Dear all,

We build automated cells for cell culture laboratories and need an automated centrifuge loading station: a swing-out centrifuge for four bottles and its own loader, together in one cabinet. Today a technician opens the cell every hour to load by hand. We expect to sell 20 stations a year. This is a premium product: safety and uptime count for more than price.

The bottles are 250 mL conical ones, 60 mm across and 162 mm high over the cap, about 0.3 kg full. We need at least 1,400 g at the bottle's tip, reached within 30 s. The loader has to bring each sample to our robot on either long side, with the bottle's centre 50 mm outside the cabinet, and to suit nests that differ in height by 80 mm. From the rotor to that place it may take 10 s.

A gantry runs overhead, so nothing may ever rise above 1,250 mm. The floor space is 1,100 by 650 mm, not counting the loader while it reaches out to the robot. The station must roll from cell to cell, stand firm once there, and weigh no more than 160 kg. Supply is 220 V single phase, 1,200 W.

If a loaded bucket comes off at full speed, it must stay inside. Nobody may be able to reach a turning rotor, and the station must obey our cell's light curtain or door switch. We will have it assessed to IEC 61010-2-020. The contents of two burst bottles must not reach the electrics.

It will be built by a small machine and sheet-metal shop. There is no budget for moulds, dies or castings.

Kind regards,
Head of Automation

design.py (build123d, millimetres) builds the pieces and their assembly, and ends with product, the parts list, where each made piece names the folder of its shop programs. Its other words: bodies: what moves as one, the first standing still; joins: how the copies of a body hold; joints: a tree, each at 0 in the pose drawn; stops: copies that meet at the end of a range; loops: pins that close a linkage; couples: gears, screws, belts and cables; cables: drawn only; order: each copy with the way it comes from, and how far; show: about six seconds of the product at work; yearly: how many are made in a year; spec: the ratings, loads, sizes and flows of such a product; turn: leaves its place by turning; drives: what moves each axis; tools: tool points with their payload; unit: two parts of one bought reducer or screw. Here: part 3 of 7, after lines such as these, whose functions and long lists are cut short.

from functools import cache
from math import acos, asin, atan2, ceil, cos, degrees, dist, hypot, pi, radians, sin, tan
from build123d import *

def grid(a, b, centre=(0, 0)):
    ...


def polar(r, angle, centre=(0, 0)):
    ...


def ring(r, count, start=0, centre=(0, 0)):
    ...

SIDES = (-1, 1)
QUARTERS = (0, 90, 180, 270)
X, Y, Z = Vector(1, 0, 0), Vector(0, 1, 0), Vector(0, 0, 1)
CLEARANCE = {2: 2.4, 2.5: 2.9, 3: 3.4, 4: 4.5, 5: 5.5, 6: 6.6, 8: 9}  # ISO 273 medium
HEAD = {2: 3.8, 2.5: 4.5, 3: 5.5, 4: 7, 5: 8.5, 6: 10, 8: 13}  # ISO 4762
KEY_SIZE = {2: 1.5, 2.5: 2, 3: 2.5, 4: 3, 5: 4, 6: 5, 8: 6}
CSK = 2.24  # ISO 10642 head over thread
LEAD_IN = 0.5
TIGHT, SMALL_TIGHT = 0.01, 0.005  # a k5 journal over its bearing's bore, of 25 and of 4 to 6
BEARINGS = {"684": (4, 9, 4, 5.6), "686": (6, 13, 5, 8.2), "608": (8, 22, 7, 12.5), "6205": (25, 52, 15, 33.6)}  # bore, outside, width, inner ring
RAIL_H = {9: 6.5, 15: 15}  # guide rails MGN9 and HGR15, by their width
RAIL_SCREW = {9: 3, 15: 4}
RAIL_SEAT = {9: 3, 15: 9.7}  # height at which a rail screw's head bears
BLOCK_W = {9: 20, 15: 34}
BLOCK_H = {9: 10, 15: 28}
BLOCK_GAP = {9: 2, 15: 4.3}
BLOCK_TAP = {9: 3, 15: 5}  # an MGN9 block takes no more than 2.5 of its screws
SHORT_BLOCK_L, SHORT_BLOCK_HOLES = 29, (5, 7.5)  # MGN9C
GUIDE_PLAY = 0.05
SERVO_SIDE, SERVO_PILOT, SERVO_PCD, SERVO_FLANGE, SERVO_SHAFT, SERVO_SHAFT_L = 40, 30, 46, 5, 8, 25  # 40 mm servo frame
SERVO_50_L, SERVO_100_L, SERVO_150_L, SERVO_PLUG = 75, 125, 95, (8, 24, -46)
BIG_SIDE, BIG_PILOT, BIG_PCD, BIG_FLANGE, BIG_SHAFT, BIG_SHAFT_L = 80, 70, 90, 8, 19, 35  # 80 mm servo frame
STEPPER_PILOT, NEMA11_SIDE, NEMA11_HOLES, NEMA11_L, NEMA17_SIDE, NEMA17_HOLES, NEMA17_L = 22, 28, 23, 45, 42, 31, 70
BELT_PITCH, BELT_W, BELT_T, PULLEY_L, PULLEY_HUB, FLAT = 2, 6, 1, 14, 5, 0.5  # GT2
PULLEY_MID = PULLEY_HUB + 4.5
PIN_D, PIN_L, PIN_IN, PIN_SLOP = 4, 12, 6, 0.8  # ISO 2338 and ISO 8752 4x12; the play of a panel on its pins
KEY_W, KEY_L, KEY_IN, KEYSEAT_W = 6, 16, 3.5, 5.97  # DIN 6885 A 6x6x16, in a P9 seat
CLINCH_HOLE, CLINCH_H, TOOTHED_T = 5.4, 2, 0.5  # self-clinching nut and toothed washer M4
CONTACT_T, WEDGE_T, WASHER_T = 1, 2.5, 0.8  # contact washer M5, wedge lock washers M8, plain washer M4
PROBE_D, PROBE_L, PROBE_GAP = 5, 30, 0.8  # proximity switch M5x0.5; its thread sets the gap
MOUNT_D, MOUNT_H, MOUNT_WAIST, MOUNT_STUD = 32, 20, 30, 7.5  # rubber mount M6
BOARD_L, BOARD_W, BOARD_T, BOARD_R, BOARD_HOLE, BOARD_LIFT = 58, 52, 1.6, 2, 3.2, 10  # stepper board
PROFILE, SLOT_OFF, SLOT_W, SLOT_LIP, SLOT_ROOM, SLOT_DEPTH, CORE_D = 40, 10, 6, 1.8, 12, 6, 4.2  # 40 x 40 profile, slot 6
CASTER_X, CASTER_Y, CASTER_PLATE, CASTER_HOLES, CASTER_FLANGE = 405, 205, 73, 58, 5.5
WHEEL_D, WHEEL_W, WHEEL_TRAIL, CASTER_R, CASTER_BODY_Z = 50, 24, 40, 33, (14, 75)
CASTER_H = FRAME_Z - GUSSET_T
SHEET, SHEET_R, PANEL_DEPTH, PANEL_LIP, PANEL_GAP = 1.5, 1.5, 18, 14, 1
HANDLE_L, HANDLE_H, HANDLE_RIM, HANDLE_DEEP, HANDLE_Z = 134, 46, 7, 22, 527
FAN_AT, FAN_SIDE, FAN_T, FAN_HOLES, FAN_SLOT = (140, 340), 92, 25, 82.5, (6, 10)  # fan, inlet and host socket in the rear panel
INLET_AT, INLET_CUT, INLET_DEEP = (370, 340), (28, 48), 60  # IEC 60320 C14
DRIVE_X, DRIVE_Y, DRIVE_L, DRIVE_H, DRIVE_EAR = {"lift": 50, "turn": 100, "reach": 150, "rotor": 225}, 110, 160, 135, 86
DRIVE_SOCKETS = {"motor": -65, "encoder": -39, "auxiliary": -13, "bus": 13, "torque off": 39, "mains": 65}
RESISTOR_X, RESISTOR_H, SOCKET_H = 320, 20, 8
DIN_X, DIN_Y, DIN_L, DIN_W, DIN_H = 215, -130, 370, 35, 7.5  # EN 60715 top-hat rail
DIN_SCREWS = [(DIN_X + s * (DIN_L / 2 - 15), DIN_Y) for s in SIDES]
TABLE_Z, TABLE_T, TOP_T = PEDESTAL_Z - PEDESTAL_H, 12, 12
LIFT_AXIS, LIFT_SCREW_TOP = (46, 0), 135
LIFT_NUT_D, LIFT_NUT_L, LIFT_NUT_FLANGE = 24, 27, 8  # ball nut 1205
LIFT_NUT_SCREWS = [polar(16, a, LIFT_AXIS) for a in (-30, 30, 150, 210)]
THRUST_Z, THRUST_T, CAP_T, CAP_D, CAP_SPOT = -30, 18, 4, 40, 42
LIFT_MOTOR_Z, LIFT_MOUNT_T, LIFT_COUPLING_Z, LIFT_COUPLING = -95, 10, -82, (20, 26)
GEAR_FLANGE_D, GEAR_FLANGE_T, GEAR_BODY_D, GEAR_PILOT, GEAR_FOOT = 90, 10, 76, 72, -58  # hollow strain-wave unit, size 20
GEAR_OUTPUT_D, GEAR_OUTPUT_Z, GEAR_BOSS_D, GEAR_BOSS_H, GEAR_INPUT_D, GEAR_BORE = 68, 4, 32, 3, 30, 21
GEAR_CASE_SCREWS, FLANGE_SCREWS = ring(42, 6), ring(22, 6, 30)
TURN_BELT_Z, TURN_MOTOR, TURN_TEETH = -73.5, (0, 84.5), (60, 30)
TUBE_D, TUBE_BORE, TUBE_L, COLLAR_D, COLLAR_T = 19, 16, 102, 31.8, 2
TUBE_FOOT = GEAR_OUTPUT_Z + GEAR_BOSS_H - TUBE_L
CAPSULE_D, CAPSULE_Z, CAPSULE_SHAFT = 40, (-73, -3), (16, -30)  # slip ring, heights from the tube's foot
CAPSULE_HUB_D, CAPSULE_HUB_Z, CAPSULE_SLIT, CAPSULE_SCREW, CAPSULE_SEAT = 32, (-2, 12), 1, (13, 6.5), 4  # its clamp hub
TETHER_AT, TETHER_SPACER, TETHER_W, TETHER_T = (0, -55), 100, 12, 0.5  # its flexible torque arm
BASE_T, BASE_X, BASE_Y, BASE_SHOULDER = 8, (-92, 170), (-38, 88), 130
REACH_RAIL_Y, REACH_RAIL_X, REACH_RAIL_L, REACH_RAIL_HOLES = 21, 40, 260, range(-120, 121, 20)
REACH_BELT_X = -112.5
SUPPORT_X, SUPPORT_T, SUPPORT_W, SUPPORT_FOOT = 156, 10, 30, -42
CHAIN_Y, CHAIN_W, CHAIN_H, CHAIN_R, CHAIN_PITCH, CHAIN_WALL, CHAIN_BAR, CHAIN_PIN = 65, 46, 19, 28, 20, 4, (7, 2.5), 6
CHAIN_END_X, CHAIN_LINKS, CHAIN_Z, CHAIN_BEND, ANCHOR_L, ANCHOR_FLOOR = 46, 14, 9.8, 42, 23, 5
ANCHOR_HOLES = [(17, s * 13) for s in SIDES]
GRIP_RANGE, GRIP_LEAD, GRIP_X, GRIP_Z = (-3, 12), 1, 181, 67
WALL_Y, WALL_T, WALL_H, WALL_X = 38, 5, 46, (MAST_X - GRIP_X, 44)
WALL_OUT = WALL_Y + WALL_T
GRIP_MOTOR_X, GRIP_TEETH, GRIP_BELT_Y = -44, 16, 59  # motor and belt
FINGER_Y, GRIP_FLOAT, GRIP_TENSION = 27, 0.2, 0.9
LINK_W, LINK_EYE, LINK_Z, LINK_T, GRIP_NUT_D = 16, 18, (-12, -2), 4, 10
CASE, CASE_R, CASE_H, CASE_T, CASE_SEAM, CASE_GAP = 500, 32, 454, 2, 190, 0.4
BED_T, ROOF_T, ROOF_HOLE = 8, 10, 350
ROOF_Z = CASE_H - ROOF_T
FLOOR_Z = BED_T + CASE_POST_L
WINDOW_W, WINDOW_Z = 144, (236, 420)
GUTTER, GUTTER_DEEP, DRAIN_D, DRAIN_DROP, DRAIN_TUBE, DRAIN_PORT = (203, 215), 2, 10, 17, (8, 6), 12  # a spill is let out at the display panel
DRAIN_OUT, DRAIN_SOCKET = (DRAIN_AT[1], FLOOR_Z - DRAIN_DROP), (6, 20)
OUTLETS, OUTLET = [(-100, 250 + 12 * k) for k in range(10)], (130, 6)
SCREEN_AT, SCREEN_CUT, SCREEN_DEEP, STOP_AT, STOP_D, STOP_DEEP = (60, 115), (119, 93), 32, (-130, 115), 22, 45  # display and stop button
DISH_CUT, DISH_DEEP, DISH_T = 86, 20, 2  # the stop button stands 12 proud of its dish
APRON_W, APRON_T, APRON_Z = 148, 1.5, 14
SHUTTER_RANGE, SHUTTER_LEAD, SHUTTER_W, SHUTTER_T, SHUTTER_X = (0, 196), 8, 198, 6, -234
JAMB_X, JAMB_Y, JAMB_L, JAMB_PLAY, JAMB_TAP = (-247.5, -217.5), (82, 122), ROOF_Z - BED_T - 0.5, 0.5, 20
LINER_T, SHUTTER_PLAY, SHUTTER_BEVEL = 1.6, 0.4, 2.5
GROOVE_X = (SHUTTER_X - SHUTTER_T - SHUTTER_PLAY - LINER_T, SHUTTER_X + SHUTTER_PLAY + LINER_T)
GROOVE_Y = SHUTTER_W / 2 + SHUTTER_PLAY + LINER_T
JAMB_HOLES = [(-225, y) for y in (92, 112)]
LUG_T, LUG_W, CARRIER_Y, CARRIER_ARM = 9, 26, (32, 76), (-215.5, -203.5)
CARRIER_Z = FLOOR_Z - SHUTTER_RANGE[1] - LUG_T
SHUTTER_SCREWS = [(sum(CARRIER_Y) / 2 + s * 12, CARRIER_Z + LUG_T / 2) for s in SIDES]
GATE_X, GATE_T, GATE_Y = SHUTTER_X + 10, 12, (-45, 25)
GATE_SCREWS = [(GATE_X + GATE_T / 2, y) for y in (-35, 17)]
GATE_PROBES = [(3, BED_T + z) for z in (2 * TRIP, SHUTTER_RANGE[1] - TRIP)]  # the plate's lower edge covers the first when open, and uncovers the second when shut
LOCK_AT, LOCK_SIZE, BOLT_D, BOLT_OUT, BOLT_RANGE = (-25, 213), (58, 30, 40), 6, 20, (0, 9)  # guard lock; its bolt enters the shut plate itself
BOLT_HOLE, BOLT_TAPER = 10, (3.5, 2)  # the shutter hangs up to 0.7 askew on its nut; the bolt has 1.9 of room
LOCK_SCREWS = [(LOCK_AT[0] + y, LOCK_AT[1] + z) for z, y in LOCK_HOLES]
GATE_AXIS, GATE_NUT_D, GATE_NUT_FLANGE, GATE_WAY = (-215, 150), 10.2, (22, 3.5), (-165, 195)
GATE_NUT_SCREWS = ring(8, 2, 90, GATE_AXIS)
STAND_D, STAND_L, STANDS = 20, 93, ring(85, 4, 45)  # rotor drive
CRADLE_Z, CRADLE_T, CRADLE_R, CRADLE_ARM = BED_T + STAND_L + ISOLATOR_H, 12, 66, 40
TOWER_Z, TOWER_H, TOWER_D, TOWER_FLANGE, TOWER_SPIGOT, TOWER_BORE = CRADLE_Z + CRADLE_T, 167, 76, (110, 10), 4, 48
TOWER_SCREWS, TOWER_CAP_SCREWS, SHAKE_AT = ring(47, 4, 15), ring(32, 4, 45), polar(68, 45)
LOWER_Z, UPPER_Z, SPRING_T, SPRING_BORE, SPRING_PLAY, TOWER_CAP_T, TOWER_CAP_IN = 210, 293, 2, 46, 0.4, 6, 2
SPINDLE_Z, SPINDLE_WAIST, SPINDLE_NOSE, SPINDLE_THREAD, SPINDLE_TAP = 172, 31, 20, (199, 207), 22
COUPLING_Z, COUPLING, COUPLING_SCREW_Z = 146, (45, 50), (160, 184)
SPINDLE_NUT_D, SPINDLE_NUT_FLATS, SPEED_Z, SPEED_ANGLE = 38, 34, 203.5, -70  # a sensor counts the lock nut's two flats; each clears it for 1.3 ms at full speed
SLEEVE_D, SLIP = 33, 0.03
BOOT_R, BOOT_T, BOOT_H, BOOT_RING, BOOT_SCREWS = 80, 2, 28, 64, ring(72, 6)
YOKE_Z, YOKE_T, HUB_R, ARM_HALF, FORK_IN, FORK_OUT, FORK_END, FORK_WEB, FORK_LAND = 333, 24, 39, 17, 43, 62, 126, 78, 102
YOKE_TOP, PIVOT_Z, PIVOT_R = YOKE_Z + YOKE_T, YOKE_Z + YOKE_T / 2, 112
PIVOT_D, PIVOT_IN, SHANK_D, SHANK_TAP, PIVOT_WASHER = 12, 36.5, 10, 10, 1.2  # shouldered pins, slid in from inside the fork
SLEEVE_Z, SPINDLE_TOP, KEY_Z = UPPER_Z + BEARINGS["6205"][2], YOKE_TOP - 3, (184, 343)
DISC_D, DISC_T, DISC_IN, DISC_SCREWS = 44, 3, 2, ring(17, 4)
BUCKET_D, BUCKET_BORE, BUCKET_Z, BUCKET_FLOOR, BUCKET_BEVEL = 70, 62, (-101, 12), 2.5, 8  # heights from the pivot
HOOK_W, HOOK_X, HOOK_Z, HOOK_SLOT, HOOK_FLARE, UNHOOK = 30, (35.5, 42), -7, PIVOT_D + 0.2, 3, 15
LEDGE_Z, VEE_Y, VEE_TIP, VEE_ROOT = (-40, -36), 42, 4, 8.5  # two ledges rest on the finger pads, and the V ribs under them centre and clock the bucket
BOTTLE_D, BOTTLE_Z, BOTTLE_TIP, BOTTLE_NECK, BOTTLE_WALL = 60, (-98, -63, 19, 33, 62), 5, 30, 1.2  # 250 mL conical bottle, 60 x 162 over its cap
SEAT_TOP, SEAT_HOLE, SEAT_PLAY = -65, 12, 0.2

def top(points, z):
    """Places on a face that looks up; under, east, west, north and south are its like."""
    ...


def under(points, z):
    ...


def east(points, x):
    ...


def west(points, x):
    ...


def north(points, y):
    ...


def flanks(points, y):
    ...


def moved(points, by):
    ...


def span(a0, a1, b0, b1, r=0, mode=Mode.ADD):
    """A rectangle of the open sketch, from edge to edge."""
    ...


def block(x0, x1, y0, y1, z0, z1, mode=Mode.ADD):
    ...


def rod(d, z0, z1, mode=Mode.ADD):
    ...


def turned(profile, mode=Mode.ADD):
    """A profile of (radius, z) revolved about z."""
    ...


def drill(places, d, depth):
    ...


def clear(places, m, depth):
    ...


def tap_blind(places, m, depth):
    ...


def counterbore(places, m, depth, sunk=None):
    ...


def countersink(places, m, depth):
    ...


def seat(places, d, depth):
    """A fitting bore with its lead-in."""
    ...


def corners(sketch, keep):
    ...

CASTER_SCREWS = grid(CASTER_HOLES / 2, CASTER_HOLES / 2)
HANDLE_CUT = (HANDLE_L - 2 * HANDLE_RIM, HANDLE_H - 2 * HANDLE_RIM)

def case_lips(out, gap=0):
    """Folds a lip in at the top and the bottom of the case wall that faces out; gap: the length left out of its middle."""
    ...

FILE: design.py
def make_display_panel():
    with BuildPart() as p:
        with BuildSketch(Plane((CASE / 2, 0, -BED_T), Y, X)):
            span(-CASE_SEAM, CASE_SEAM, BED_T, ROOF_Z)
            with Locations(SCREEN_AT):
                Rectangle(*SCREEN_CUT, mode=Mode.SUBTRACT)
            with Locations(STOP_AT):
                Circle(DISH_CUT / 2, mode=Mode.SUBTRACT)
            with Locations(*OUTLETS):
                SlotOverall(*OUTLET, mode=Mode.SUBTRACT)
            with Locations(DRAIN_OUT):
                Circle(DRAIN_PORT / 2 + 0.5, mode=Mode.SUBTRACT)
        extrude(amount=-CASE_T)
        case_lips(X)
    return p.part


def make_apron():
    """Doubles the panel under the window."""
    with BuildPart() as p:
        with BuildSketch(Plane.YZ):
            span(-APRON_W / 2, APRON_W / 2, APRON_Z, WINDOW_Z[0], r=1.5)
        extrude(amount=-APRON_T)
    return p.part


def make_shutter():
    """Stops a bucket thrown at the trip speed, 640 J, by bowing 38 at 17 kN; its edges then still lie 8 in the jambs."""
    high = WINDOW_Z[0]
    with BuildPart() as p:
        with BuildSketch(Plane.YZ):
            span(-SHUTTER_W / 2, SHUTTER_W / 2, BED_T, high, r=3)
        extrude(amount=-SHUTTER_T)
        with BuildSketch(Plane.XZ):
            Polygon((0, high - SHUTTER_BEVEL), (0, high), (-SHUTTER_BEVEL, high), align=None)  # leads it onto the window's seal
        extrude(amount=SHUTTER_W, both=True, mode=Mode.SUBTRACT)
        countersink(west(SHUTTER_SCREWS, -SHUTTER_T), 4, SHUTTER_T)
        drill(east([(LOCK_AT[0], LOCK_AT[1] - SHUTTER_RANGE[1])], 0), BOLT_HOLE, SHUTTER_T)
    return p.part


def make_shutter_jamb():
    """Both ends are alike, so that it serves either side of the window."""
    with BuildPart() as p:
        with BuildSketch():
            span(*JAMB_X, *JAMB_Y)
            span(*GROOVE_X, JAMB_Y[0], GROOVE_Y, mode=Mode.SUBTRACT)
        extrude(amount=JAMB_L / 2, both=True)
        tap_blind(top(JAMB_HOLES, JAMB_L / 2) + under(JAMB_HOLES, -JAMB_L / 2), 8, JAMB_TAP)
    return p.part


def make_shutter_carrier():
    """Reaches round the jamb from the shutter to its nut."""
    nut_x, nut_y = GATE_AXIS
    with BuildPart() as p:
        with BuildSketch(Plane.XY.offset(CARRIER_Z)) as plan:
            span(SHUTTER_X, CARRIER_ARM[1], *CARRIER_Y)
            span(*CARRIER_ARM, CARRIER_Y[0], nut_y)
            span(nut_x - LUG_W / 2, CARRIER_ARM[1], nut_y - LUG_W / 2, nut_y + LUG_W / 2)
            fillet(corners(plan, lambda x, y: x > SHUTTER_X), 5.5)
        extrude(amount=LUG_T)
        seat(top([GATE_AXIS], CARRIER_Z + LUG_T), GATE_NUT_D, LUG_T)
        clear(under(GATE_NUT_SCREWS, CARRIER_Z), 3, LUG_T)
        tap_blind(west(SHUTTER_SCREWS, SHUTTER_X), 4, 12)
    return p.part


def make_shutter_post():
    with BuildPart() as p:
        with BuildSketch(Plane.YZ):
            span(*GATE_Y, BED_T, FLOOR_Z - 1)
        extrude(amount=GATE_T)
        clear(west(LOCK_SCREWS, 0), 4, GATE_T)
        drill(west([LOCK_AT], 0), BOLT_D + 0.3, GATE_T)
        drill(west(GATE_PROBES, 0), PROBE_D, GATE_T)
        tap_blind(under(moved(GATE_SCREWS, (-GATE_X, 0)), BED_T), 6, 14)
    return p.part


BIG_SCREWS = ring(BIG_PCD / 2, 4, 45)


def make_drive_cradle():
    with BuildPart() as p:
        with BuildSketch() as plan:
            Circle(CRADLE_R)
            with PolarLocations(0, 2, 45, 180):
                SlotCenterToCenter(2 * hypot(*STANDS[0]), CRADLE_ARM)
            fillet(corners(plan, lambda x, y: abs(hypot(x, y) - CRADLE_R) < 0.01), 12)
        extrude(amount=CRADLE_T)
        seat(top([(0, 0)], CRADLE_T), BIG_PILOT, CRADLE_T)  # takes the motor's pilot below and the housing's above
        drill(top(BIG_SCREWS + TOWER_SCREWS + [SHAKE_AT], CRADLE_T), 6, CRADLE_T)
        clear(top(STANDS, CRADLE_T), 6, CRADLE_T)
    return p.part


SPINDLE_BORE, SPINDLE_SEAT = BEARINGS["6205"][1], BEARINGS["6205"][0]
JOURNAL = SPINDLE_SEAT + TIGHT
TOWER_LEDGE = LOWER_Z - SPRING_T - TOWER_Z
TOWER_OUTSIDE = [(BIG_PILOT / 2 - SLIP / 2 - LEAD_IN, -TOWER_SPIGOT), (BIG_PILOT / 2 - SLIP / 2, LEAD_IN - TOWER_SPIGOT), (BIG_PILOT / 2 - SLIP / 2, 0), (TOWER_FLANGE[0] / 2, 0),
                 (TOWER_FLANGE[0] / 2, TOWER_FLANGE[1]), (TOWER_D / 2 + 2, TOWER_FLANGE[1]), (TOWER_D / 2, TOWER_FLANGE[1] + 2), (TOWER_D / 2, TOWER_H - LEAD_IN), (TOWER_D / 2 - LEAD_IN, TOWER_H)]
TOWER_INSIDE = [(SPINDLE_BORE / 2 + 1, TOWER_H), (SPINDLE_BORE / 2, TOWER_H - 1), (SPINDLE_BORE / 2, TOWER_LEDGE), (TOWER_BORE / 2, TOWER_LEDGE), (TOWER_BORE / 2, -TOWER_SPIGOT)]


SPEED_FACE = Rot(0, 0, SPEED_ANGLE) * east([(0, SPEED_Z - TOWER_Z)], TOWER_D / 2)[0]


def make_spindle_housing():
    with BuildPart() as p:
        turned(TOWER_OUTSIDE + TOWER_INSIDE)
        clear(top(TOWER_SCREWS, TOWER_FLANGE[1]), 6, TOWER_FLANGE[1])
        tap_blind(top(TOWER_CAP_SCREWS, TOWER_H), 4, 12)
        drill(north([(0, COUPLING_SCREW_Z[0] - TOWER_Z)], TOWER_D / 2), 8, TOWER_D / 2)  # lets a key reach the coupling
        drill([SPEED_FACE], PROBE_D, TOWER_D / 2)
    return p.part


TOWER_CAP_OUTSIDE = [(SPINDLE_BORE / 2 - SLIP - LEAD_IN, -TOWER_CAP_IN), (SPINDLE_BORE / 2 - SLIP, LEAD_IN - TOWER_CAP_IN), (SPINDLE_BORE / 2 - SLIP, 0), (TOWER_D / 2, 0),
                     (TOWER_D / 2, TOWER_CAP_T - 1), (TOWER_D / 2 - 1, TOWER_CAP_T)]
TOWER_CAP_INSIDE = [(SLEEVE_D / 2 + 0.5, TOWER_CAP_T), (SLEEVE_D / 2 + 0.5, 0), (SPINDLE_BORE / 2 - 4, 0), (SPINDLE_BORE / 2 - 4, -TOWER_CAP_IN)]


def make_spindle_cap():
    with BuildPart() as p:
        turned(TOWER_CAP_OUTSIDE + TOWER_CAP_INSIDE)
        clear(top(TOWER_CAP_SCREWS, TOWER_CAP_T), 4, TOWER_CAP_T)
    return p.part


SPINDLE_STEPS = [(BIG_SHAFT, SPINDLE_Z, SPINDLE_THREAD[0]), (SPINDLE_SEAT, *SPINDLE_THREAD), (SPINDLE_SEAT - 2.4, SPINDLE_THREAD[1], LOWER_Z + 1),
                 (JOURNAL, LOWER_Z + 1, LOWER_Z + BEARINGS["6205"][2]), (SPINDLE_WAIST, LOWER_Z + BEARINGS["6205"][2], UPPER_Z),
                 (JOURNAL, UPPER_Z, SLEEVE_Z - 1), (SPINDLE_NOSE - SLIP, SLEEVE_Z - 1, SPINDLE_TOP)]  # diameter, from, to


def shaft_outline(steps, zero=0):
    """The outline of a stepped shaft, with a lead-in on each free corner."""
    sizes, outline = [0, *(d for d, _, _ in steps), 0], []
    for before, (d, z0, z1), after in zip(sizes, steps, sizes[2:]):
        r, z0, z1, c = d / 2, z0 - zero, z1 - zero, min(LEAD_IN, d / 16)
        outline += [(r - c, z0), (r, z0 + c)] if before < d - 2 * c else [(r, z0)]
        outline += [(r, z1 - c), (r - c, z1)] if after < d - 2 * c else [(r, z1)]
    return outline


def shaft(steps, zero=0):
    turned([(0, steps[0][1] - zero), *shaft_outline(steps, zero), (0, steps[-1][2] - zero)])


def make_spindle():
    with BuildPart() as p:
        shaft(SPINDLE_STEPS, SPINDLE_Z)
        for z, d in zip(KEY_Z, (BIG_SHAFT, SPINDLE_NOSE)):
            with BuildSketch(Plane((d / 2 - KEY_IN, 0, z - SPINDLE_Z), Z, X)):
                SlotOverall(KEY_L, KEYSEAT_W)
            extrude(amount=KEY_W, mode=Mode.SUBTRACT)
        tap_blind(top([(0, 0)], SPINDLE_TOP - SPINDLE_Z), 8, SPINDLE_TAP)
    return p.part


SLEEVE_L = YOKE_Z - SLEEVE_Z
SLEEVE_OUTSIDE = shaft_outline([(SLEEVE_D, 0, SLEEVE_L)])
SLEEVE_INSIDE = [(SPINDLE_NOSE / 2 + LEAD_IN, SLEEVE_L), (SPINDLE_NOSE / 2, SLEEVE_L - LEAD_IN), (SPINDLE_NOSE / 2, LEAD_IN), (SPINDLE_NOSE / 2 + LEAD_IN, 0)]


def make_spindle_sleeve():
    with BuildPart() as p:
        turned(SLEEVE_OUTSIDE + SLEEVE_INSIDE)
    return p.part


RACE_L = UPPER_Z - LOWER_Z - BEARINGS["6205"][2] - SPRING_PLAY
RACE_OUTSIDE = shaft_outline([(SPINDLE_BORE - 0.1, 0, RACE_L)])
RACE_INSIDE = [(SPRING_BORE / 2, RACE_L), (SPRING_BORE / 2, 0)]


def make_bearing_spacer():
    """Stands 0.4 short between the outer rings. The two bearings give only 0.2 under the spring, so all of its 280 N passes through their balls."""
    with BuildPart() as p:
        turned(RACE_OUTSIDE + RACE_INSIDE)
    return p.part


def make_boot_ring():
    with BuildPart() as p:
        with BuildSketch():
            Circle(BOOT_R)
            Circle(BOOT_RING, mode=Mode.SUBTRACT)
        extrude(amount=BOOT_T)
        clear(top(BOOT_SCREWS, BOOT_T), 4, BOOT_T)
    return p.part


KEYWAY_TO = SPINDLE_NOSE / 2 + KEY_W - KEY_IN + 0.3

def make_yoke():
    half = [(FORK_OUT, FORK_LAND), (FORK_OUT, FORK_END), (FORK_IN, FORK_END), (FORK_IN, FORK_IN + ARM_HALF), (0, ARM_HALF)]
    with BuildSketch() as arm:
        with BuildLine():
            Polyline(*half, *[(y, x) for x, y in half[::-1]])
            ThreePointArc((FORK_LAND, FORK_OUT), (FORK_WEB, FORK_WEB), (FORK_OUT, FORK_LAND))
        make_face()
    with BuildPart() as p:
        with BuildSketch() as plan:
            Circle(HUB_R)
            with PolarLocations(0, 4):
                add(arm.sketch)
            fillet(corners(plan, lambda x, y: HUB_R + 1 < hypot(x, y) < FORK_END or min(abs(x), abs(y)) > 1 and hypot(x, y) < HUB_R + 1), 7)
            fillet(corners(plan, lambda x, y: hypot(x, y) > FORK_END), 4)  # lead the bucket's ears into the fork
        extrude(amount=YOKE_T)
        seat(under([(0, 0)], 0), SPINDLE_NOSE, YOKE_T)
        block(0, KEYWAY_TO, -KEY_W / 2, KEY_W / 2, 0, YOKE_T, mode=Mode.SUBTRACT)  # DIN 6885
        tap_blind(top(DISC_SCREWS, YOKE_T), 3, 8)
        drill([Rot(0, 0, a) * north([(PIVOT_R, YOKE_T / 2)], FORK_OUT)[0] for a in QUARTERS], SHANK_D, 2 * FORK_OUT)
    return p.part


PIVOT_SHOULDER, PIVOT_L, SHANK_R = FORK_IN - PIVOT_IN, FORK_OUT - PIVOT_IN - 0.5, (SHANK_D - SLIP) / 2
PIVOT_RELIEF = (SHANK_D - 0.4, PIVOT_SHOULDER, PIVOT_SHOULDER + 1)  # diameter, from, to
PIVOT_HEAD = [(PIVOT_D / 2 - LEAD_IN, 0), (PIVOT_D / 2, LEAD_IN), (PIVOT_D / 2, PIVOT_SHOULDER)]
PIVOT_SHANK = [(SHANK_R, PIVOT_RELIEF[2]), (SHANK_R, PIVOT_L - 2 * LEAD_IN), (SHANK_R - LEAD_IN, PIVOT_L)]


def make_pivot_pin():
    """A slip fit in the anodised bore, which leaves the fork's eye without lasting stress; a screw from outside clamps it on its shoulder."""
    with BuildPart() as p:
        turned([(0, 0), *PIVOT_HEAD, *[(PIVOT_RELIEF[0] / 2, z) for z in PIVOT_RELIEF[1:]], *PIVOT_SHANK, (0, PIVOT_L)])
        tap_blind(top([(0, 0)], PIVOT_L), 5, SHANK_TAP)
    return p.part


DISC_OUTSIDE = [(SPINDLE_NOSE / 2 - SLIP - LEAD_IN, -DISC_IN), (SPINDLE_NOSE / 2 - SLIP, LEAD_IN - DISC_IN), (SPINDLE_NOSE / 2 - SLIP, 0), (DISC_D / 2, 0), (DISC_D / 2, DISC_T)]
DISC_INSIDE = [(CLEARANCE[8] / 2, DISC_T), (CLEARANCE[8] / 2, -DISC_IN)]


def make_hub_disc():
    with BuildPart() as p:
        turned(DISC_OUTSIDE + DISC_INSIDE)
        countersink(top(DISC_SCREWS, DISC_T), 3, DISC_T)
    return p.part


BUCKET_SEAT = BUCKET_Z[0] + BUCKET_FLOOR
BUCKET_OUTSIDE = [(BUCKET_D / 2 - BUCKET_BEVEL, BUCKET_Z[0]), (VEE_Y, BUCKET_Z[0] + BUCKET_BEVEL + VEE_Y - BUCKET_D / 2)]
BUCKET_INSIDE = [(BUCKET_BORE / 2 + 1, BUCKET_Z[1]), (BUCKET_BORE / 2, BUCKET_Z[1] - 1), (BUCKET_BORE / 2, BUCKET_SEAT + BUCKET_BEVEL), (BUCKET_BORE / 2 - BUCKET_BEVEL, BUCKET_SEAT)]


def bucket_ears(low, high, root_r):
    with BuildSketch(Plane.XY.offset(low)) as rim:
        Circle(BUCKET_D / 2)
        RectangleRounded(HOOK_W, 2 * HOOK_X[1], 3)
        fillet(corners(rim, lambda x, y: abs(abs(x) - HOOK_W / 2) < 0.01 and hypot(x, y) < BUCKET_D / 2 + 1), root_r)
    extrude(rim.sketch, high - low)


def make_bucket():
    """Hangs on two pins along y, in slots that are open below."""
    with BuildPart() as p:
        with BuildSketch(Plane.XY.offset(BUCKET_Z[0])) as ribbed:
            Circle(BUCKET_D / 2)
            for s in SIDES:
                Polygon((0, s * VEE_Y), (-s * HOOK_W / 2, s * (VEE_Y - HOOK_W / 2)), (s * HOOK_W / 2, s * (VEE_Y - HOOK_W / 2)), align=None)
            fillet(corners(ribbed, lambda x, y: 1 < abs(x) < HOOK_W / 2), VEE_ROOT)
            fillet(corners(ribbed, lambda x, y: abs(x) < 1), VEE_TIP)
        extrude(amount=LEDGE_Z[0] - BUCKET_Z[0])
        turned([*BUCKET_OUTSIDE, (VEE_Y, BUCKET_Z[0])], mode=Mode.SUBTRACT)
        bucket_ears(*LEDGE_Z, VEE_ROOT)
        rod(BUCKET_D, LEDGE_Z[1], HOOK_Z)
        bucket_ears(HOOK_Z, BUCKET_Z[1], 6)
        turned([(0, BUCKET_Z[1]), *BUCKET_INSIDE, (0, BUCKET_SEAT)], mode=Mode.SUBTRACT)
        crown, half = (PIVOT_D - HOOK_SLOT) / 2, HOOK_SLOT / 2
        for s in SIDES:
            with BuildSketch(Plane((0, s * HOOK_X[0], 0), -s * X, s * Y)):
                with Locations((0, crown)):
                    Circle(half)
                span(-half, half, HOOK_Z, crown)
                Polygon((-half - HOOK_FLARE, HOOK_Z), (half + HOOK_FLARE, HOOK_Z), (half, HOOK_Z + HOOK_FLARE), (-half, HOOK_Z + HOOK_FLARE), align=None)
            extrude(amount=HOOK_X[1] - HOOK_X[0], mode=Mode.SUBTRACT)
    return p.part


def bottle_cone(z):
    """The radius of the bottle's cone at height z."""
    return BOTTLE_TIP / 2 + (BOTTLE_D - BOTTLE_TIP) / 2 * (z - BOTTLE_Z[0]) / (BOTTLE_Z[1] - BOTTLE_Z[0])


SEAT_R = BUCKET_BORE / 2 - SEAT_PLAY
SEAT_THROAT = BOTTLE_Z[0] + (SEAT_HOLE - BOTTLE_TIP) / (BOTTLE_D - BOTTLE_TIP) * (BOTTLE_Z[1] - BOTTLE_Z[0])
SEAT_OUTSIDE = [(SEAT_R - BUCKET_BEVEL, BUCKET_SEAT), (SEAT_R, BUCKET_SEAT + BUCKET_BEVEL), (SEAT_R, SEAT_TOP)]
SEAT_INSIDE = [(bottle_cone(SEAT_TOP), SEAT_TOP), (SEAT_HOLE / 2, SEAT_THROAT), (SEAT_HOLE / 2, BUCKET_SEAT)]


def make_bottle_adapter():
    with BuildPart() as p:
        turned(SEAT_OUTSIDE + SEAT_INSIDE)
    return p.part


# ---------------------------------------------------------------- bought fasteners
def hexagon(across, z0, z1, mode=Mode.ADD):
    with BuildSketch(Plane.XY.offset(z0)) as flats:
        RegularPolygon(across / 2, 6, major_radius=False)
    extrude(flats.sketch, z1 - z0, mode=mode)


@cache
def make_screw(standard="ISO4762", m=4, length=12):
    r, tip = m / 2, min(0.12 * m, 0.6)
    shank = [(0, -length), (r - tip, -length), (r, tip - length)]
    head, key, sunk = {
        "ISO4762": ([(r, 0), (HEAD[m] / 2, 0), (HEAD[m] / 2, 0.9 * m), (HEAD[m] / 2 - 0.08 * m, m)], KEY_SIZE[m], 0.55 * m),
        "ISO7380": ([(r, 0), (0.95 * m, 0), (0.95 * m, 0.08 * m), (0.86 * m, 0.22 * m), (0.45 * m, 0.55 * m)], 0.62 * m, 0.35 * m),
        "ISO10642": ([(r, r - CSK * r), (CSK * r, 0)], 0.62 * m, 0.36 * m),
        "ISO4026": ([(r, 0)], 0.5 * m, 0.4 * m),
        "ISO4017": ([(r, 0)], 0, 0),
        "ROD": ([(r, 0)], 0, 0)}[standard]
    with BuildPart() as p:
        turned(shank + head + [(0, head[-1][1])])
        if key:
            hexagon(key, head[-1][1] - sunk, head[-1][1], Mode.SUBTRACT)
        if standard == "ISO4017":
            hexagon(HEAD[m], 0, 0.7 * m)
    return p.part


def make_ring(outside=13.5, bore=8.7, t=WEDGE_T):
    with BuildPart() as p:
        rod(outside, 0, t)
        rod(bore, 0, t, Mode.SUBTRACT)
    return p.part


def make_dowel(d=PIN_D, length=PIN_L):
    with BuildPart() as p:
        shaft([(d, 0, length)])
    return p.part


def make_spring_pin():
    """Drawn as fitted: free, it is 4.5 across"""
    with BuildPart() as p:
        shaft([(PIN_D + 0.04, 0, PIN_L)])
        rod(PIN_D - 1.6, 0, PIN_L, Mode.SUBTRACT)
        block(0, PIN_D, -0.1, 0.1, 0, PIN_L, Mode.SUBTRACT)
    return p.part


def make_stiff_nut(m=4):
    with BuildPart() as p:
        hexagon(HEAD[m], 0, 0.8 * m)
        rod(HEAD[m] - 0.4, 0, 1.25 * m)
        rod(m, 0, 1.25 * m, Mode.SUBTRACT)
    return p.part


def make_thin_nut(m=PROBE_D, across=8, t=2.5):
    with BuildPart() as p:
        hexagon(across, 0, t)
        rod(m, 0, t, Mode.SUBTRACT)
    return p.part


def make_clinch_nut():
    with BuildPart() as p:
        turned([(2, -0.9), (CLINCH_HOLE / 2, -0.9), (CLINCH_HOLE / 2, 0), (3.95, 0), (3.95, CLINCH_H), (2, CLINCH_H)])
    return p.part


SLOT_NUT_Z = (-5.2, -0.8)


def make_slot_nut():
    half = [(2.9, SLOT_NUT_Z[1]), (2.9, -SLOT_LIP), (5.7, -SLOT_LIP), (5.7, -2.8), (3.3, SLOT_NUT_Z[0])]
    with BuildPart() as p:
        with BuildSketch(Plane.YZ):
            Polygon(*half, *[(-y, z) for y, z in half[::-1]], align=None)
        extrude(amount=5, both=True)
        rod(5, *SLOT_NUT_Z, Mode.SUBTRACT)
    return p.part


STUD_L, STUD_TAP = 5.5, 8


def make_hex_spacer(m=3, length=BOARD_LIFT):
    with BuildPart() as p:
        hexagon(HEAD[m], 0, length)
        rod(m, -STUD_L, 0)
        rod(m, length - STUD_TAP, length, Mode.SUBTRACT)
    return p.part


def make_lock_nut(m=8, nose=12, nose_l=5, d=16, length=10, flats=0):
    """A bearing lock nut with four slots or two flats; its nose, on z = 0, touches the inner ring only."""
    with BuildPart() as p:
        turned([(m / 2, 0), (nose / 2, 0), (nose / 2, nose_l), (d / 2, nose_l), (d / 2, length), (m / 2, length)])
        if flats:
            block(-flats / 2, flats / 2, -d, d, 0, length, Mode.INTERSECT)
        else:
            with PolarLocations(d / 2, 4):
                block(-d / 16, 1, -d / 14, d / 14, nose_l, length, Mode.SUBTRACT)
    return p.part


def make_key():
    with BuildPart() as p:
        with BuildSketch():
            SlotOverall(KEY_L, KEY_W)
        extrude(amount=KEY_W)
    return p.part


MOUNT_TAP = 9.5


def make_rubber_mount(d=MOUNT_D, h=MOUNT_H, waist=MOUNT_WAIST):
    with BuildPart() as p:
        turned([(3, h), (d / 2, h), (d / 2, h - 2), (waist / 2, h / 2), (d / 2, 2), (d / 2, 0), (3, 0), (3, -MOUNT_STUD), (0, -MOUNT_STUD), (0, h - MOUNT_TAP), (3, h - MOUNT_TAP)])
    return p.part


# ---------------------------------------------------------------- bought guides, screws and drives
def bearing_ring(seat_d, middle, width):
    """One ring, with chamfers on the side that is seated."""
    c = max(0.2, width / 20)
    edge = seat_d / 2 + c * (1 if middle > seat_d else -1)
    with BuildPart() as p:
        turned([(edge, 0), (middle / 2, 0), (middle / 2, width), (edge, width), (seat_d / 2, width - c), (seat_d / 2, c)])
    return p.part


def make_inner_ring(name="608"):
    bore, _, width, middle = BEARINGS[name]
    return bearing_ring(bore, middle, width)


def make_outer_ring(name="608"):
    _, outside, width, middle = BEARINGS[name]
    return bearing_ring(outside, middle + 0.2, width)


def rail_section(size, grow=0):
    h = RAIL_H[size]
    with BuildSketch(Plane.YZ) as section:
        span(-size / 2 - grow, size / 2 + grow, 0, h + grow)
        for s in SIDES:
            span(s * (0.42 * size + grow), s * size, 0.55 * h + grow, 0.8 * h - grow, mode=Mode.SUBTRACT)  # ball tracks
    return section.sketch


def make_rail(size=9, length=REACH_RAIL_L, holes=REACH_RAIL_HOLES):
    m = RAIL_SCREW[size]
    with BuildPart() as p:
        extrude(rail_section(size), length / 2, both=True)
        places = top([(x, 0) for x in holes], RAIL_H[size])
        clear(places, m, RAIL_H[size])
        drill(places, HEAD[m] + 0.5, RAIL_H[size] - RAIL_SEAT[size])
    return p.part


def make_guide_block(size=9, length=SHORT_BLOCK_L, holes=SHORT_BLOCK_HOLES):
    with BuildPart() as p:
        block(-length / 2, length / 2, -BLOCK_W[size] / 2, BLOCK_W[size] / 2, BLOCK_GAP[size], BLOCK_H[size] - 0.3)
        block(-0.34 * length, 0.34 * length, -BLOCK_W[size] / 2, BLOCK_W[size] / 2, BLOCK_GAP[size], BLOCK_H[size])
        extrude(rail_section(size, GUIDE_PLAY), length, both=True, mode=Mode.SUBTRACT)
        drill(top(grid(*holes), BLOCK_H[size]), RAIL_SCREW[size], BLOCK_TAP[size])
    return p.part


def flat(d, z0, z1):
    """The flat on +x of a shaft that a set screw bears on."""
    block(d / 2 - FLAT, d, -d, d, z0, z1, Mode.SUBTRACT)


LIFT_NUT_Z = THRUST_Z - 2 * BEARINGS["608"][2]
LIFT_SCREW_STEPS = [(6, -68, LIFT_NUT_Z - 10), (8, LIFT_NUT_Z - 10, THRUST_Z), (12, THRUST_Z, LIFT_SCREW_TOP)]
REACH_LOCK_X = BASE_X[0] - 2 * BEARINGS["686"][2]
REACH_SCREW_STEPS = [(5, REACH_BELT_X - PULLEY_MID, REACH_LOCK_X - 6), (6, REACH_LOCK_X - 6, BASE_X[0]), (8, BASE_X[0], SUPPORT_X + 1), (6 + SMALL_TIGHT, SUPPORT_X + 1, SUPPORT_X + 7)]
GRIP_COLLAR = FINGER_Y - LINK_W / 2 - GRIP_RANGE[1]
GRIP_SHOULDER = WALL_Y - GRIP_FLOAT  # short of the bearings, so that the plates' tolerance cannot jam them
GRIP_SCREW_STEPS = [(4 - SLIP, -WALL_OUT, -GRIP_SHOULDER), (5.5, -GRIP_SHOULDER, 1 - WALL_Y), (6, 1 - WALL_Y, -GRIP_COLLAR), (9, -GRIP_COLLAR, GRIP_COLLAR), (6, GRIP_COLLAR, WALL_Y - 1),
                    (5.5, WALL_Y - 1, GRIP_SHOULDER), (4 + SMALL_TIGHT, GRIP_SHOULDER, GRIP_BELT_Y - PULLEY_MID + PULLEY_L)]


def make_feed_screw(steps=LIFT_SCREW_STEPS, driven=0):
    """A ball or lead screw as its maker supplies it, with machined ends; its helix is left plain"""
    with BuildPart() as p:
        shaft(steps)
        d, z0, z1 = steps[driven]
        flat(d, *((z0, z0 + 11) if driven == 0 else (z1 - PULLEY_L, z1)))
    return p.part


def make_ball_nut(bore=12, d=LIFT_NUT_D, length=LIFT_NUT_L, flange=LIFT_NUT_FLANGE, holes=moved(LIFT_NUT_SCREWS, (-LIFT_AXIS[0], 0)), m=4):
    reach = hypot(*holes[0]) + m
    with BuildPart() as p:
        with BuildSketch():
            Circle(reach)
            Rectangle(3 * reach, d + 2 * m - 2, mode=Mode.INTERSECT)
        extrude(amount=-flange)
        shaft([(d, 0, length)])
        rod(bore + 0.06, -flange, length, Mode.SUBTRACT)
        clear(top(holes, 0), m, flange)
    return p.part


def make_shutter_nut():
    d, t = GATE_NUT_FLANGE
    with BuildPart() as p:
        turned([(4.03, -LUG_T), (GATE_NUT_D / 2, -LUG_T), (GATE_NUT_D / 2, 0), (d / 2, 0), (d / 2, t), (4.03, t)])
        drill(top(moved(GATE_NUT_SCREWS, (-GATE_AXIS[0], -GATE_AXIS[1])), t), 3, t)
    return p.part


def motor_body(side, length, pilot, pilot_h, shaft_d):
    with BuildSketch() as end:
        Rectangle(side, side)
        chamfer(end.vertices(), side / 14)
    extrude(end.sketch, -length)
    rod(pilot, 0, pilot_h)
    rod(shaft_d + 0.06, -MOTOR_HOLD, pilot_h, Mode.SUBTRACT)


MOTOR_HOLD = 28


def make_servo(length=SERVO_50_L, side=SERVO_SIDE, pilot=SERVO_PILOT, pcd=SERVO_PCD, flange=SERVO_FLANGE, shaft_d=SERVO_SHAFT, m=4, plug=SERVO_PLUG, sockets=SIDES):
    x, y, z = plug
    with BuildPart() as p:
        motor_body(side, length, pilot, 2.5, shaft_d)
        holes = ring(pcd / 2, 4, 45)
        clear(top(holes, 0), m, flange)
        for a, b in holes:
            block(a - (HEAD[m] / 2 + 0.8) * a / abs(a), 2 * a, b - (HEAD[m] / 2 + 0.8) * b / abs(b), 2 * b, -length, -flange, Mode.SUBTRACT)
        for s in sockets:
            block(s * x - side / 12, s * x + side / 12, side / 2, 2 * y - side / 2, z, z + 16)  # keyed sockets for power and encoder
    return p.part


def make_motor_shaft(d=SERVO_SHAFT, length=SERVO_SHAFT_L, keyed=False):
    with BuildPart() as p:
        shaft([(d, -MOTOR_HOLD, length)])
        if keyed:
            with BuildSketch(Plane((d / 2 - KEY_IN, 0, length - KEY_L / 2 - 2), Z, X)):
                SlotOverall(KEY_L, KEY_W)
            extrude(amount=KEY_W)
        elif length < 50:
            flat(d, 8, length)
    return p.part


STEPPER_TAP = 4.5


def make_stepper(side=NEMA11_SIDE, length=NEMA11_L, holes=NEMA11_HOLES, m=2.5, shaft_d=5):
    with BuildPart() as p:
        motor_body(side, length, STEPPER_PILOT, 2, shaft_d)
        drill(top(grid(holes / 2, holes / 2), 0), m, STEPPER_TAP)
        block(-8, 8, side / 2, side / 2 + 5, -length, 9 - length)  # keyed socket
    return p.part


def pulley_r(teeth):
    return teeth * BELT_PITCH / radians(360) - 0.25


def make_pulley(teeth=20, bore=8):
    """A flanged pulley with its hub on z = 0; the teeth are left plain"""
    r, rim = pulley_r(teeth), pulley_r(teeth) + 1.9
    with BuildPart() as p:
        turned([(bore / 2, 0), (rim, 0), (rim, PULLEY_HUB + 1), (r, PULLEY_HUB + 1), (r, PULLEY_L - 1), (rim, PULLEY_L - 1), (rim, PULLEY_L), (bore / 2, PULLEY_L)])
        drill(east([(0, PULLEY_HUB / 2)], rim), 3, rim)
    return p.part


def make_belt(teeth=TURN_TEETH, apart=TURN_MOTOR[1]):
    with BuildPart() as p:
        for grow, mode in ((BELT_T, Mode.ADD), (0, Mode.SUBTRACT)):
            a, b = [pulley_r(n) + grow for n in teeth]
            lean = degrees(acos((a - b) / apart))
            with BuildSketch():
                with BuildLine():
                    ThreePointArc(polar(a, lean), (-a, 0), polar(a, -lean))
                    ThreePointArc(polar(b, lean, (apart, 0)), (apart + b, 0), polar(b, -lean, (apart, 0)))
                    for s in SIDES:
                        Line(polar(a, s * lean), polar(b, s * lean, (apart, 0)))
                make_face()
            extrude(amount=BELT_W / 2, both=True, mode=mode)
    return p.part


LIFT_COUPLING_SCREW_Z = (5, 21)


def make_lift_coupling():
    d, length = LIFT_COUPLING
    with BuildPart() as p:
        turned([(SERVO_SHAFT / 2, 0), (d / 2, 0), (d / 2, length), (3, length), (3, length / 2), (SERVO_SHAFT / 2, length / 2)])
        drill(east([(0, z) for z in LIFT_COUPLING_SCREW_Z], d / 2), 4, d / 2)
    return p.part


def make_rotor_coupling():
    d, length = COUPLING
    with BuildPart() as p:
        turned([(BIG_SHAFT / 2, 0), (d / 2, 0), (d / 2, 20), (d / 2 - 3, 20), (d / 2 - 3, length - 20), (d / 2, length - 20), (d / 2, length), (BIG_SHAFT / 2, length)])
        block(0, BIG_SHAFT / 2 + KEY_W - KEY_IN + 0.3, -KEY_W / 2, KEY_W / 2, 0, length, Mode.SUBTRACT)
        drill(north([(0, z - COUPLING_Z) for z in COUPLING_SCREW_Z], d / 2), 6, d / 2)
    return p.part


GEAR_RACE_Z, GEAR_INPUT_Z, GEAR_TAP = -30, (TURN_BELT_Z + PULLEY_MID - PULLEY_L, -20), 7


def make_gear_case():
    inner, race, top_z = GEAR_INPUT_D / 2 + 0.03, GEAR_OUTPUT_D / 2 + 0.03, 4 - TOP_T
    with BuildPart() as p:
        turned([(inner, GEAR_FOOT), (GEAR_BODY_D / 2, GEAR_FOOT), (GEAR_BODY_D / 2, -TOP_T - GEAR_FLANGE_T), (GEAR_FLANGE_D / 2, -TOP_T - GEAR_FLANGE_T), (GEAR_FLANGE_D / 2, -TOP_T),
                (GEAR_PILOT / 2, -TOP_T), (GEAR_PILOT / 2, top_z), (race, top_z), (race, GEAR_RACE_Z), (inner, GEAR_RACE_Z)])
        clear(top(GEAR_CASE_SCREWS, -TOP_T), 3, GEAR_FLANGE_T)
    return p.part


def make_gear_output():
    inner, boss_z = GEAR_INPUT_D / 2 + 0.03, GEAR_OUTPUT_Z + GEAR_BOSS_H
    with BuildPart() as p:
        turned([(inner, GEAR_RACE_Z), (GEAR_OUTPUT_D / 2, GEAR_RACE_Z), (GEAR_OUTPUT_D / 2, GEAR_OUTPUT_Z), (GEAR_BOSS_D / 2, GEAR_OUTPUT_Z), (GEAR_BOSS_D / 2, boss_z),
                (TUBE_D / 2 + 0.1, boss_z), (TUBE_D / 2 + 0.1, GEAR_INPUT_Z[1]), (inner, GEAR_INPUT_Z[1])])
        drill(top(FLANGE_SCREWS, GEAR_OUTPUT_Z), 4, GEAR_TAP)
    return p.part


def make_gear_input():
    with BuildPart() as p:
        rod(GEAR_INPUT_D, *GEAR_INPUT_Z)
        rod(GEAR_BORE, *GEAR_INPUT_Z, Mode.SUBTRACT)
        flat(GEAR_INPUT_D, GEAR_INPUT_Z[0], GEAR_INPUT_Z[0] + PULLEY_L)
    return p.part


TETHER_Z = -TOP_T - TETHER_SPACER - TUBE_FOOT


def make_slip_ring_rotor():
    with BuildPart() as p:
        rod(CAPSULE_HUB_D, *CAPSULE_HUB_Z)
        rod(*CAPSULE_SHAFT, CAPSULE_HUB_Z[0])
        seat(top([(0, 0)], CAPSULE_HUB_Z[1]), TUBE_D + SLIP, CAPSULE_HUB_Z[1])
        block(0, CAPSULE_HUB_D, -CAPSULE_SLIT / 2, CAPSULE_SLIT / 2, 0, CAPSULE_HUB_Z[1], Mode.SUBTRACT)
        block(0, CAPSULE_HUB_D, -CAPSULE_HUB_D, CAPSULE_HUB_D, 0, CAPSULE_SLIT, Mode.SUBTRACT)
        counterbore(north([CAPSULE_SCREW], CAPSULE_HUB_D / 2), 3, CAPSULE_HUB_D / 2, CAPSULE_HUB_D / 2 - CAPSULE_SEAT)
        drill(north([CAPSULE_SCREW], 0), 3, CAPSULE_HUB_D / 2)
    return p.part


def make_slip_ring_stator():
    with BuildPart() as p:
        with BuildSketch(Plane.XY.offset(TETHER_Z)):
            span(-TETHER_W / 2, TETHER_W / 2, TETHER_AT[1] - TETHER_W / 2, 0, r=3)
        extrude(amount=-TETHER_T)
        rod(CAPSULE_D, *CAPSULE_Z)
        rod(CAPSULE_SHAFT[0] + 0.06, CAPSULE_SHAFT[1], CAPSULE_Z[1], Mode.SUBTRACT)
        clear(top([TETHER_AT], TETHER_Z), 4, TETHER_T)
    return p.part


def chain_cheeks(x, to, pins):
    """One end of a link, about its pivot at x: inner cheeks with pins, or outer cheeks with holes."""
    middle, t = (CHAIN_W - CHAIN_WALL) / 2, CHAIN_WALL / 2
    for s in SIDES:
        with BuildSketch(Plane((0, s * (middle - t if pins else middle + 0.1), 0), X, s * Y)) as cheek:
            span(x, to, -CHAIN_H / 2, CHAIN_H / 2)
            with Locations((x, 0)):
                Circle(CHAIN_H / 2)
                if not pins:
                    Circle(CHAIN_PIN / 2 + 0.05, mode=Mode.SUBTRACT)
        extrude(cheek.sketch, t - 0.1)
    if pins:
        with Locations(*flanks([(x, 0)], middle - 0.1)):
            rod(CHAIN_PIN, 0, t - 0.4)


def make_chain_link():
    middle, (bar_l, bar_t) = CHAIN_PITCH / 2, CHAIN_BAR
    with BuildPart() as p:
        chain_cheeks(0, middle, False)
        chain_cheeks(CHAIN_PITCH, middle, True)
        for s in SIDES:
            block(middle - 0.4, middle + 0.4, s * CHAIN_W / 2, s * (CHAIN_W / 2 - CHAIN_WALL), -CHAIN_H / 2, CHAIN_H / 2)
            block(middle - bar_l / 2, middle + bar_l / 2, CHAIN_WALL - CHAIN_W / 2 + 0.1, CHAIN_W / 2 - CHAIN_WALL - 0.1, s * CHAIN_H / 2, s * (CHAIN_H / 2 - bar_t))
            block(middle - 0.4, middle + 0.4, -CHAIN_W / 2, CHAIN_W / 2, s * CHAIN_H / 2, s * (CHAIN_H / 2 - bar_t))
    return p.part


def make_chain_anchor(pins=True):
    root = CHAIN_PITCH / 2
    with BuildPart() as p:
        block(root, ANCHOR_L, -CHAIN_W / 2, CHAIN_W / 2, -CHAIN_Z, CHAIN_H / 2)
        block(root, ANCHOR_L, CHAIN_WALL - CHAIN_W / 2, CHAIN_W / 2 - CHAIN_WALL, ANCHOR_FLOOR - CHAIN_Z, CHAIN_H / 2, Mode.SUBTRACT)
        chain_cheeks(0, root, pins)
        drill(under(ANCHOR_HOLES, -CHAIN_Z), 3, ANCHOR_FLOOR)
    return p.part


# ---------------------------------------------------------------- bought cabinet fittings
KINGPIN_D, KINGPIN_Z, AXLE_D, LEVEL_X, LEVEL_Z = 16, 65, 8, 9, (48, 60)


def make_caster_top():
    with BuildPart() as p:
        with BuildSketch(Plane.XY.offset(CASTER_H)):
            RectangleRounded(CASTER_PLATE, CASTER_PLATE, 7)
        extrude(amount=-CASTER_FLANGE)
        rod(2 * CASTER_R - 4, CASTER_BODY_Z[1], CASTER_H)
        rod(KINGPIN_D, KINGPIN_Z, CASTER_H)
        clear(top(CASTER_SCREWS, CASTER_H), 6, CASTER_FLANGE)
    return p.part


def make_caster_body():
    hub = (-WHEEL_TRAIL, WHEEL_D / 2)
    with BuildPart() as p:
        rod(2 * CASTER_R, *CASTER_BODY_Z)
        with BuildSketch(Plane.XZ) as fork:
            Polygon((0, CASTER_BODY_Z[0] + 2), (0, CASTER_BODY_Z[1] - 1), (-42, CASTER_BODY_Z[1] - 1), (-55, 42), (-55, CASTER_BODY_Z[0] + 2), align=None)
            fillet(corners(fork, lambda x, z: x < 0), 10)
        extrude(amount=WHEEL_W / 2 + 8, both=True)
        with BuildSketch(Plane.XZ):
            with Locations((hub[0] + 12, hub[1])):
                SlotCenterToCenter(24, 20)
        extrude(amount=WHEEL_W / 2 + 11, both=True)
        with BuildSketch(Plane.XZ):
            with Locations(hub):
                Circle(WHEEL_D / 2 + 2)
                span(-WHEEL_D, 0, -WHEEL_D, WHEEL_D / 2 + 2)
                Circle(AXLE_D / 2, mode=Mode.SUBTRACT)
        extrude(amount=WHEEL_W / 2 + 0.2, both=True, mode=Mode.SUBTRACT)
        rod(KINGPIN_D + 0.1, KINGPIN_Z, CASTER_BODY_Z[1], Mode.SUBTRACT)
        block(10, CASTER_R, -CASTER_R, CASTER_R, *LEVEL_Z, Mode.SUBTRACT)  # window of the levelling wheel
        with Locations((LEVEL_X, 0, 0)):
            rod(42, *LEVEL_Z, Mode.SUBTRACT)
            rod(12, CASTER_BODY_Z[0], LEVEL_Z[0], Mode.SUBTRACT)
    return p.part


def make_caster_wheel():
    r, w = WHEEL_D / 2, WHEEL_W / 2
    with BuildPart() as p:
        turned([(AXLE_D / 2 + 0.05, -w), (r - 2, -w), (r, 2 - w), (r, w - 2), (r - 2, w), (AXLE_D / 2 + 0.05, w)])
    return p.part


def make_caster_foot():
    with BuildPart() as p:
        turned([(0, 4), (22, 4), (22, CASTER_BODY_Z[0]), (6, CASTER_BODY_Z[0]), (6, LEVEL_Z[0]), (20, LEVEL_Z[0]), (20, LEVEL_Z[1] - 1), (0, LEVEL_Z[1] - 1)])
    return p.part


def barbs(half, length, sheet):
    """Two catches behind a sheet whose face is z = 0."""
    with BuildSketch(Plane.YZ) as tooth:
        for s in SIDES:
            Polygon((s * (half - 0.5), -sheet), (s * (half + 0.5), -sheet), (s * (half - 0.5), -sheet - 5), align=None)
    extrude(tooth.sketch, length / 2, both=True)


def make_handle():
    cut_l, cut_h = HANDLE_CUT
    with BuildPart() as p:
        with BuildSketch():
            SlotOverall(HANDLE_L, HANDLE_H)
        extrude(amount=2.5)
        chamfer(p.edges().group_by(Axis.Z)[-1], 1.5)
        with BuildSketch():
            SlotOverall(cut_l - 0.2, cut_h - 0.2)
        extrude(amount=-HANDLE_DEEP)
        barbs(cut_h / 2, 30, SHEET)
        with BuildSketch(Plane.XY.offset(2.5)):
            RectangleRounded(cut_l - 18, cut_h - 4, 5)
        extrude(amount=-HANDLE_DEEP - 0.5, mode=Mode.SUBTRACT)
    return p.part


def make_panel_unit(cut=INLET_CUT, depth=INLET_DEEP, sheet=SHEET, rim=3, recess=12):
    """A snap-in inlet, socket or display."""
    w, h = cut[0] / 2, cut[1] / 2
    with BuildPart() as p:
        block(-w - rim, w + rim, -h - rim, h + rim, 0, 3)
        block(0.1 - w, w - 0.1, 0.1 - h, h - 0.1, -depth, 0)
        barbs(h, w, sheet)
        block(-0.8 * w, 0.8 * w, -0.6 * h, 0.6 * h, 3 - recess, 3, Mode.SUBTRACT)
    return p.part


def make_fan():
    with BuildPart() as p:
        with BuildSketch():
            RectangleRounded(FAN_SIDE, FAN_SIDE, 5)
            Circle(FAN_SIDE / 2 - 2, mode=Mode.SUBTRACT)
        extrude(amount=-FAN_T)
        rod(36, -FAN_T, -2)
        with Locations(*[Rot(0, 0, 360 * k / 7) * Pos(31, 0, -FAN_T / 2) * Rot(35, 0, 0) for k in range(7)]):
            Box(28, 20, 1.2)
        drill(top(grid(FAN_HOLES / 2, FAN_HOLES / 2), 0), 4, 10)
    return p.part


def make_stop_dish():
    r, hole = DISH_CUT / 2 - 0.1, STOP_D / 2 + 0.2  # IEC 60947-5-1, 22 mm
    with BuildPart() as p:
        turned([(hole, -DISH_DEEP - DISH_T), (r - 4, -DISH_DEEP - DISH_T), (r, 4 - DISH_DEEP - DISH_T), (r, 0), (r + 5, 0), (r + 4, 1.5), (r - DISH_T, 1.5),
                (r - DISH_T, 3 - DISH_DEEP), (r - DISH_T - 3, -DISH_DEEP), (hole, -DISH_DEEP)])
        barbs(DISH_CUT / 2, 6, CASE_T)
    return p.part


def make_stop_button():
    with BuildPart() as p:
        turned([(0, -16), (STOP_D / 2, -16), (STOP_D / 2, 0), (15, 0), (15, 10), (9, 10), (9, 18), (20, 18), (20, 27), (14, 31), (0, 32)])
    return p.part


def make_stop_contacts():
    with BuildPart() as p:
        rod(30, -8, 0)
        block(-15, 15, -20, 20, -STOP_DEEP, -8)
        rod(STOP_D, -16, 0, Mode.SUBTRACT)
    return p.part


def mounting_ears(width):
    block(-width / 2, width / 2, -DRIVE_EAR - 7, DRIVE_EAR + 7, 0, 3)
    clear(top([(0, s * DRIVE_EAR) for s in SIDES], 3), 4, 3)


def make_servo_drive(width=40):
    with BuildPart() as p:
        mounting_ears(width)
        block(-width / 2, width / 2, -DRIVE_L / 2, DRIVE_L / 2, 0, DRIVE_H)
        for x in (-0.3 * width, -0.1 * width, 0.1 * width, 0.3 * width):
            block(x - 2, x + 2, -DRIVE_L / 2, DRIVE_L / 2, 8, 45, Mode.SUBTRACT)  # heat sink
        for y in DRIVE_SOCKETS.values():
            block(-12, 12, y - 8, y + 8, DRIVE_H, DRIVE_H + SOCKET_H)
    return p.part


def make_brake_resistor():
    with BuildPart() as p:
        mounting_ears(40)
        block(-20, 20, 5 - DRIVE_L / 2, DRIVE_L / 2 - 5, 0, RESISTOR_H)
    return p.part

def make_din_rail():
    half = [(13.5, 0), (13.5, DIN_H - 1), (DIN_W / 2, DIN_H - 1), (DIN_W / 2, DIN_H), (12.5, DIN_H), (12.5, 1)]
    with BuildPart() as p:
        with BuildSketch(Plane.YZ):
            Polygon(*half, *[(-y, z) for y, z in half[::-1]], align=None)
        extrude(amount=DIN_L / 2, both=True)
        clear(top(moved(DIN_SCREWS, (-DIN_X, -DIN_Y)), 1), 4, 1)
    return p.part
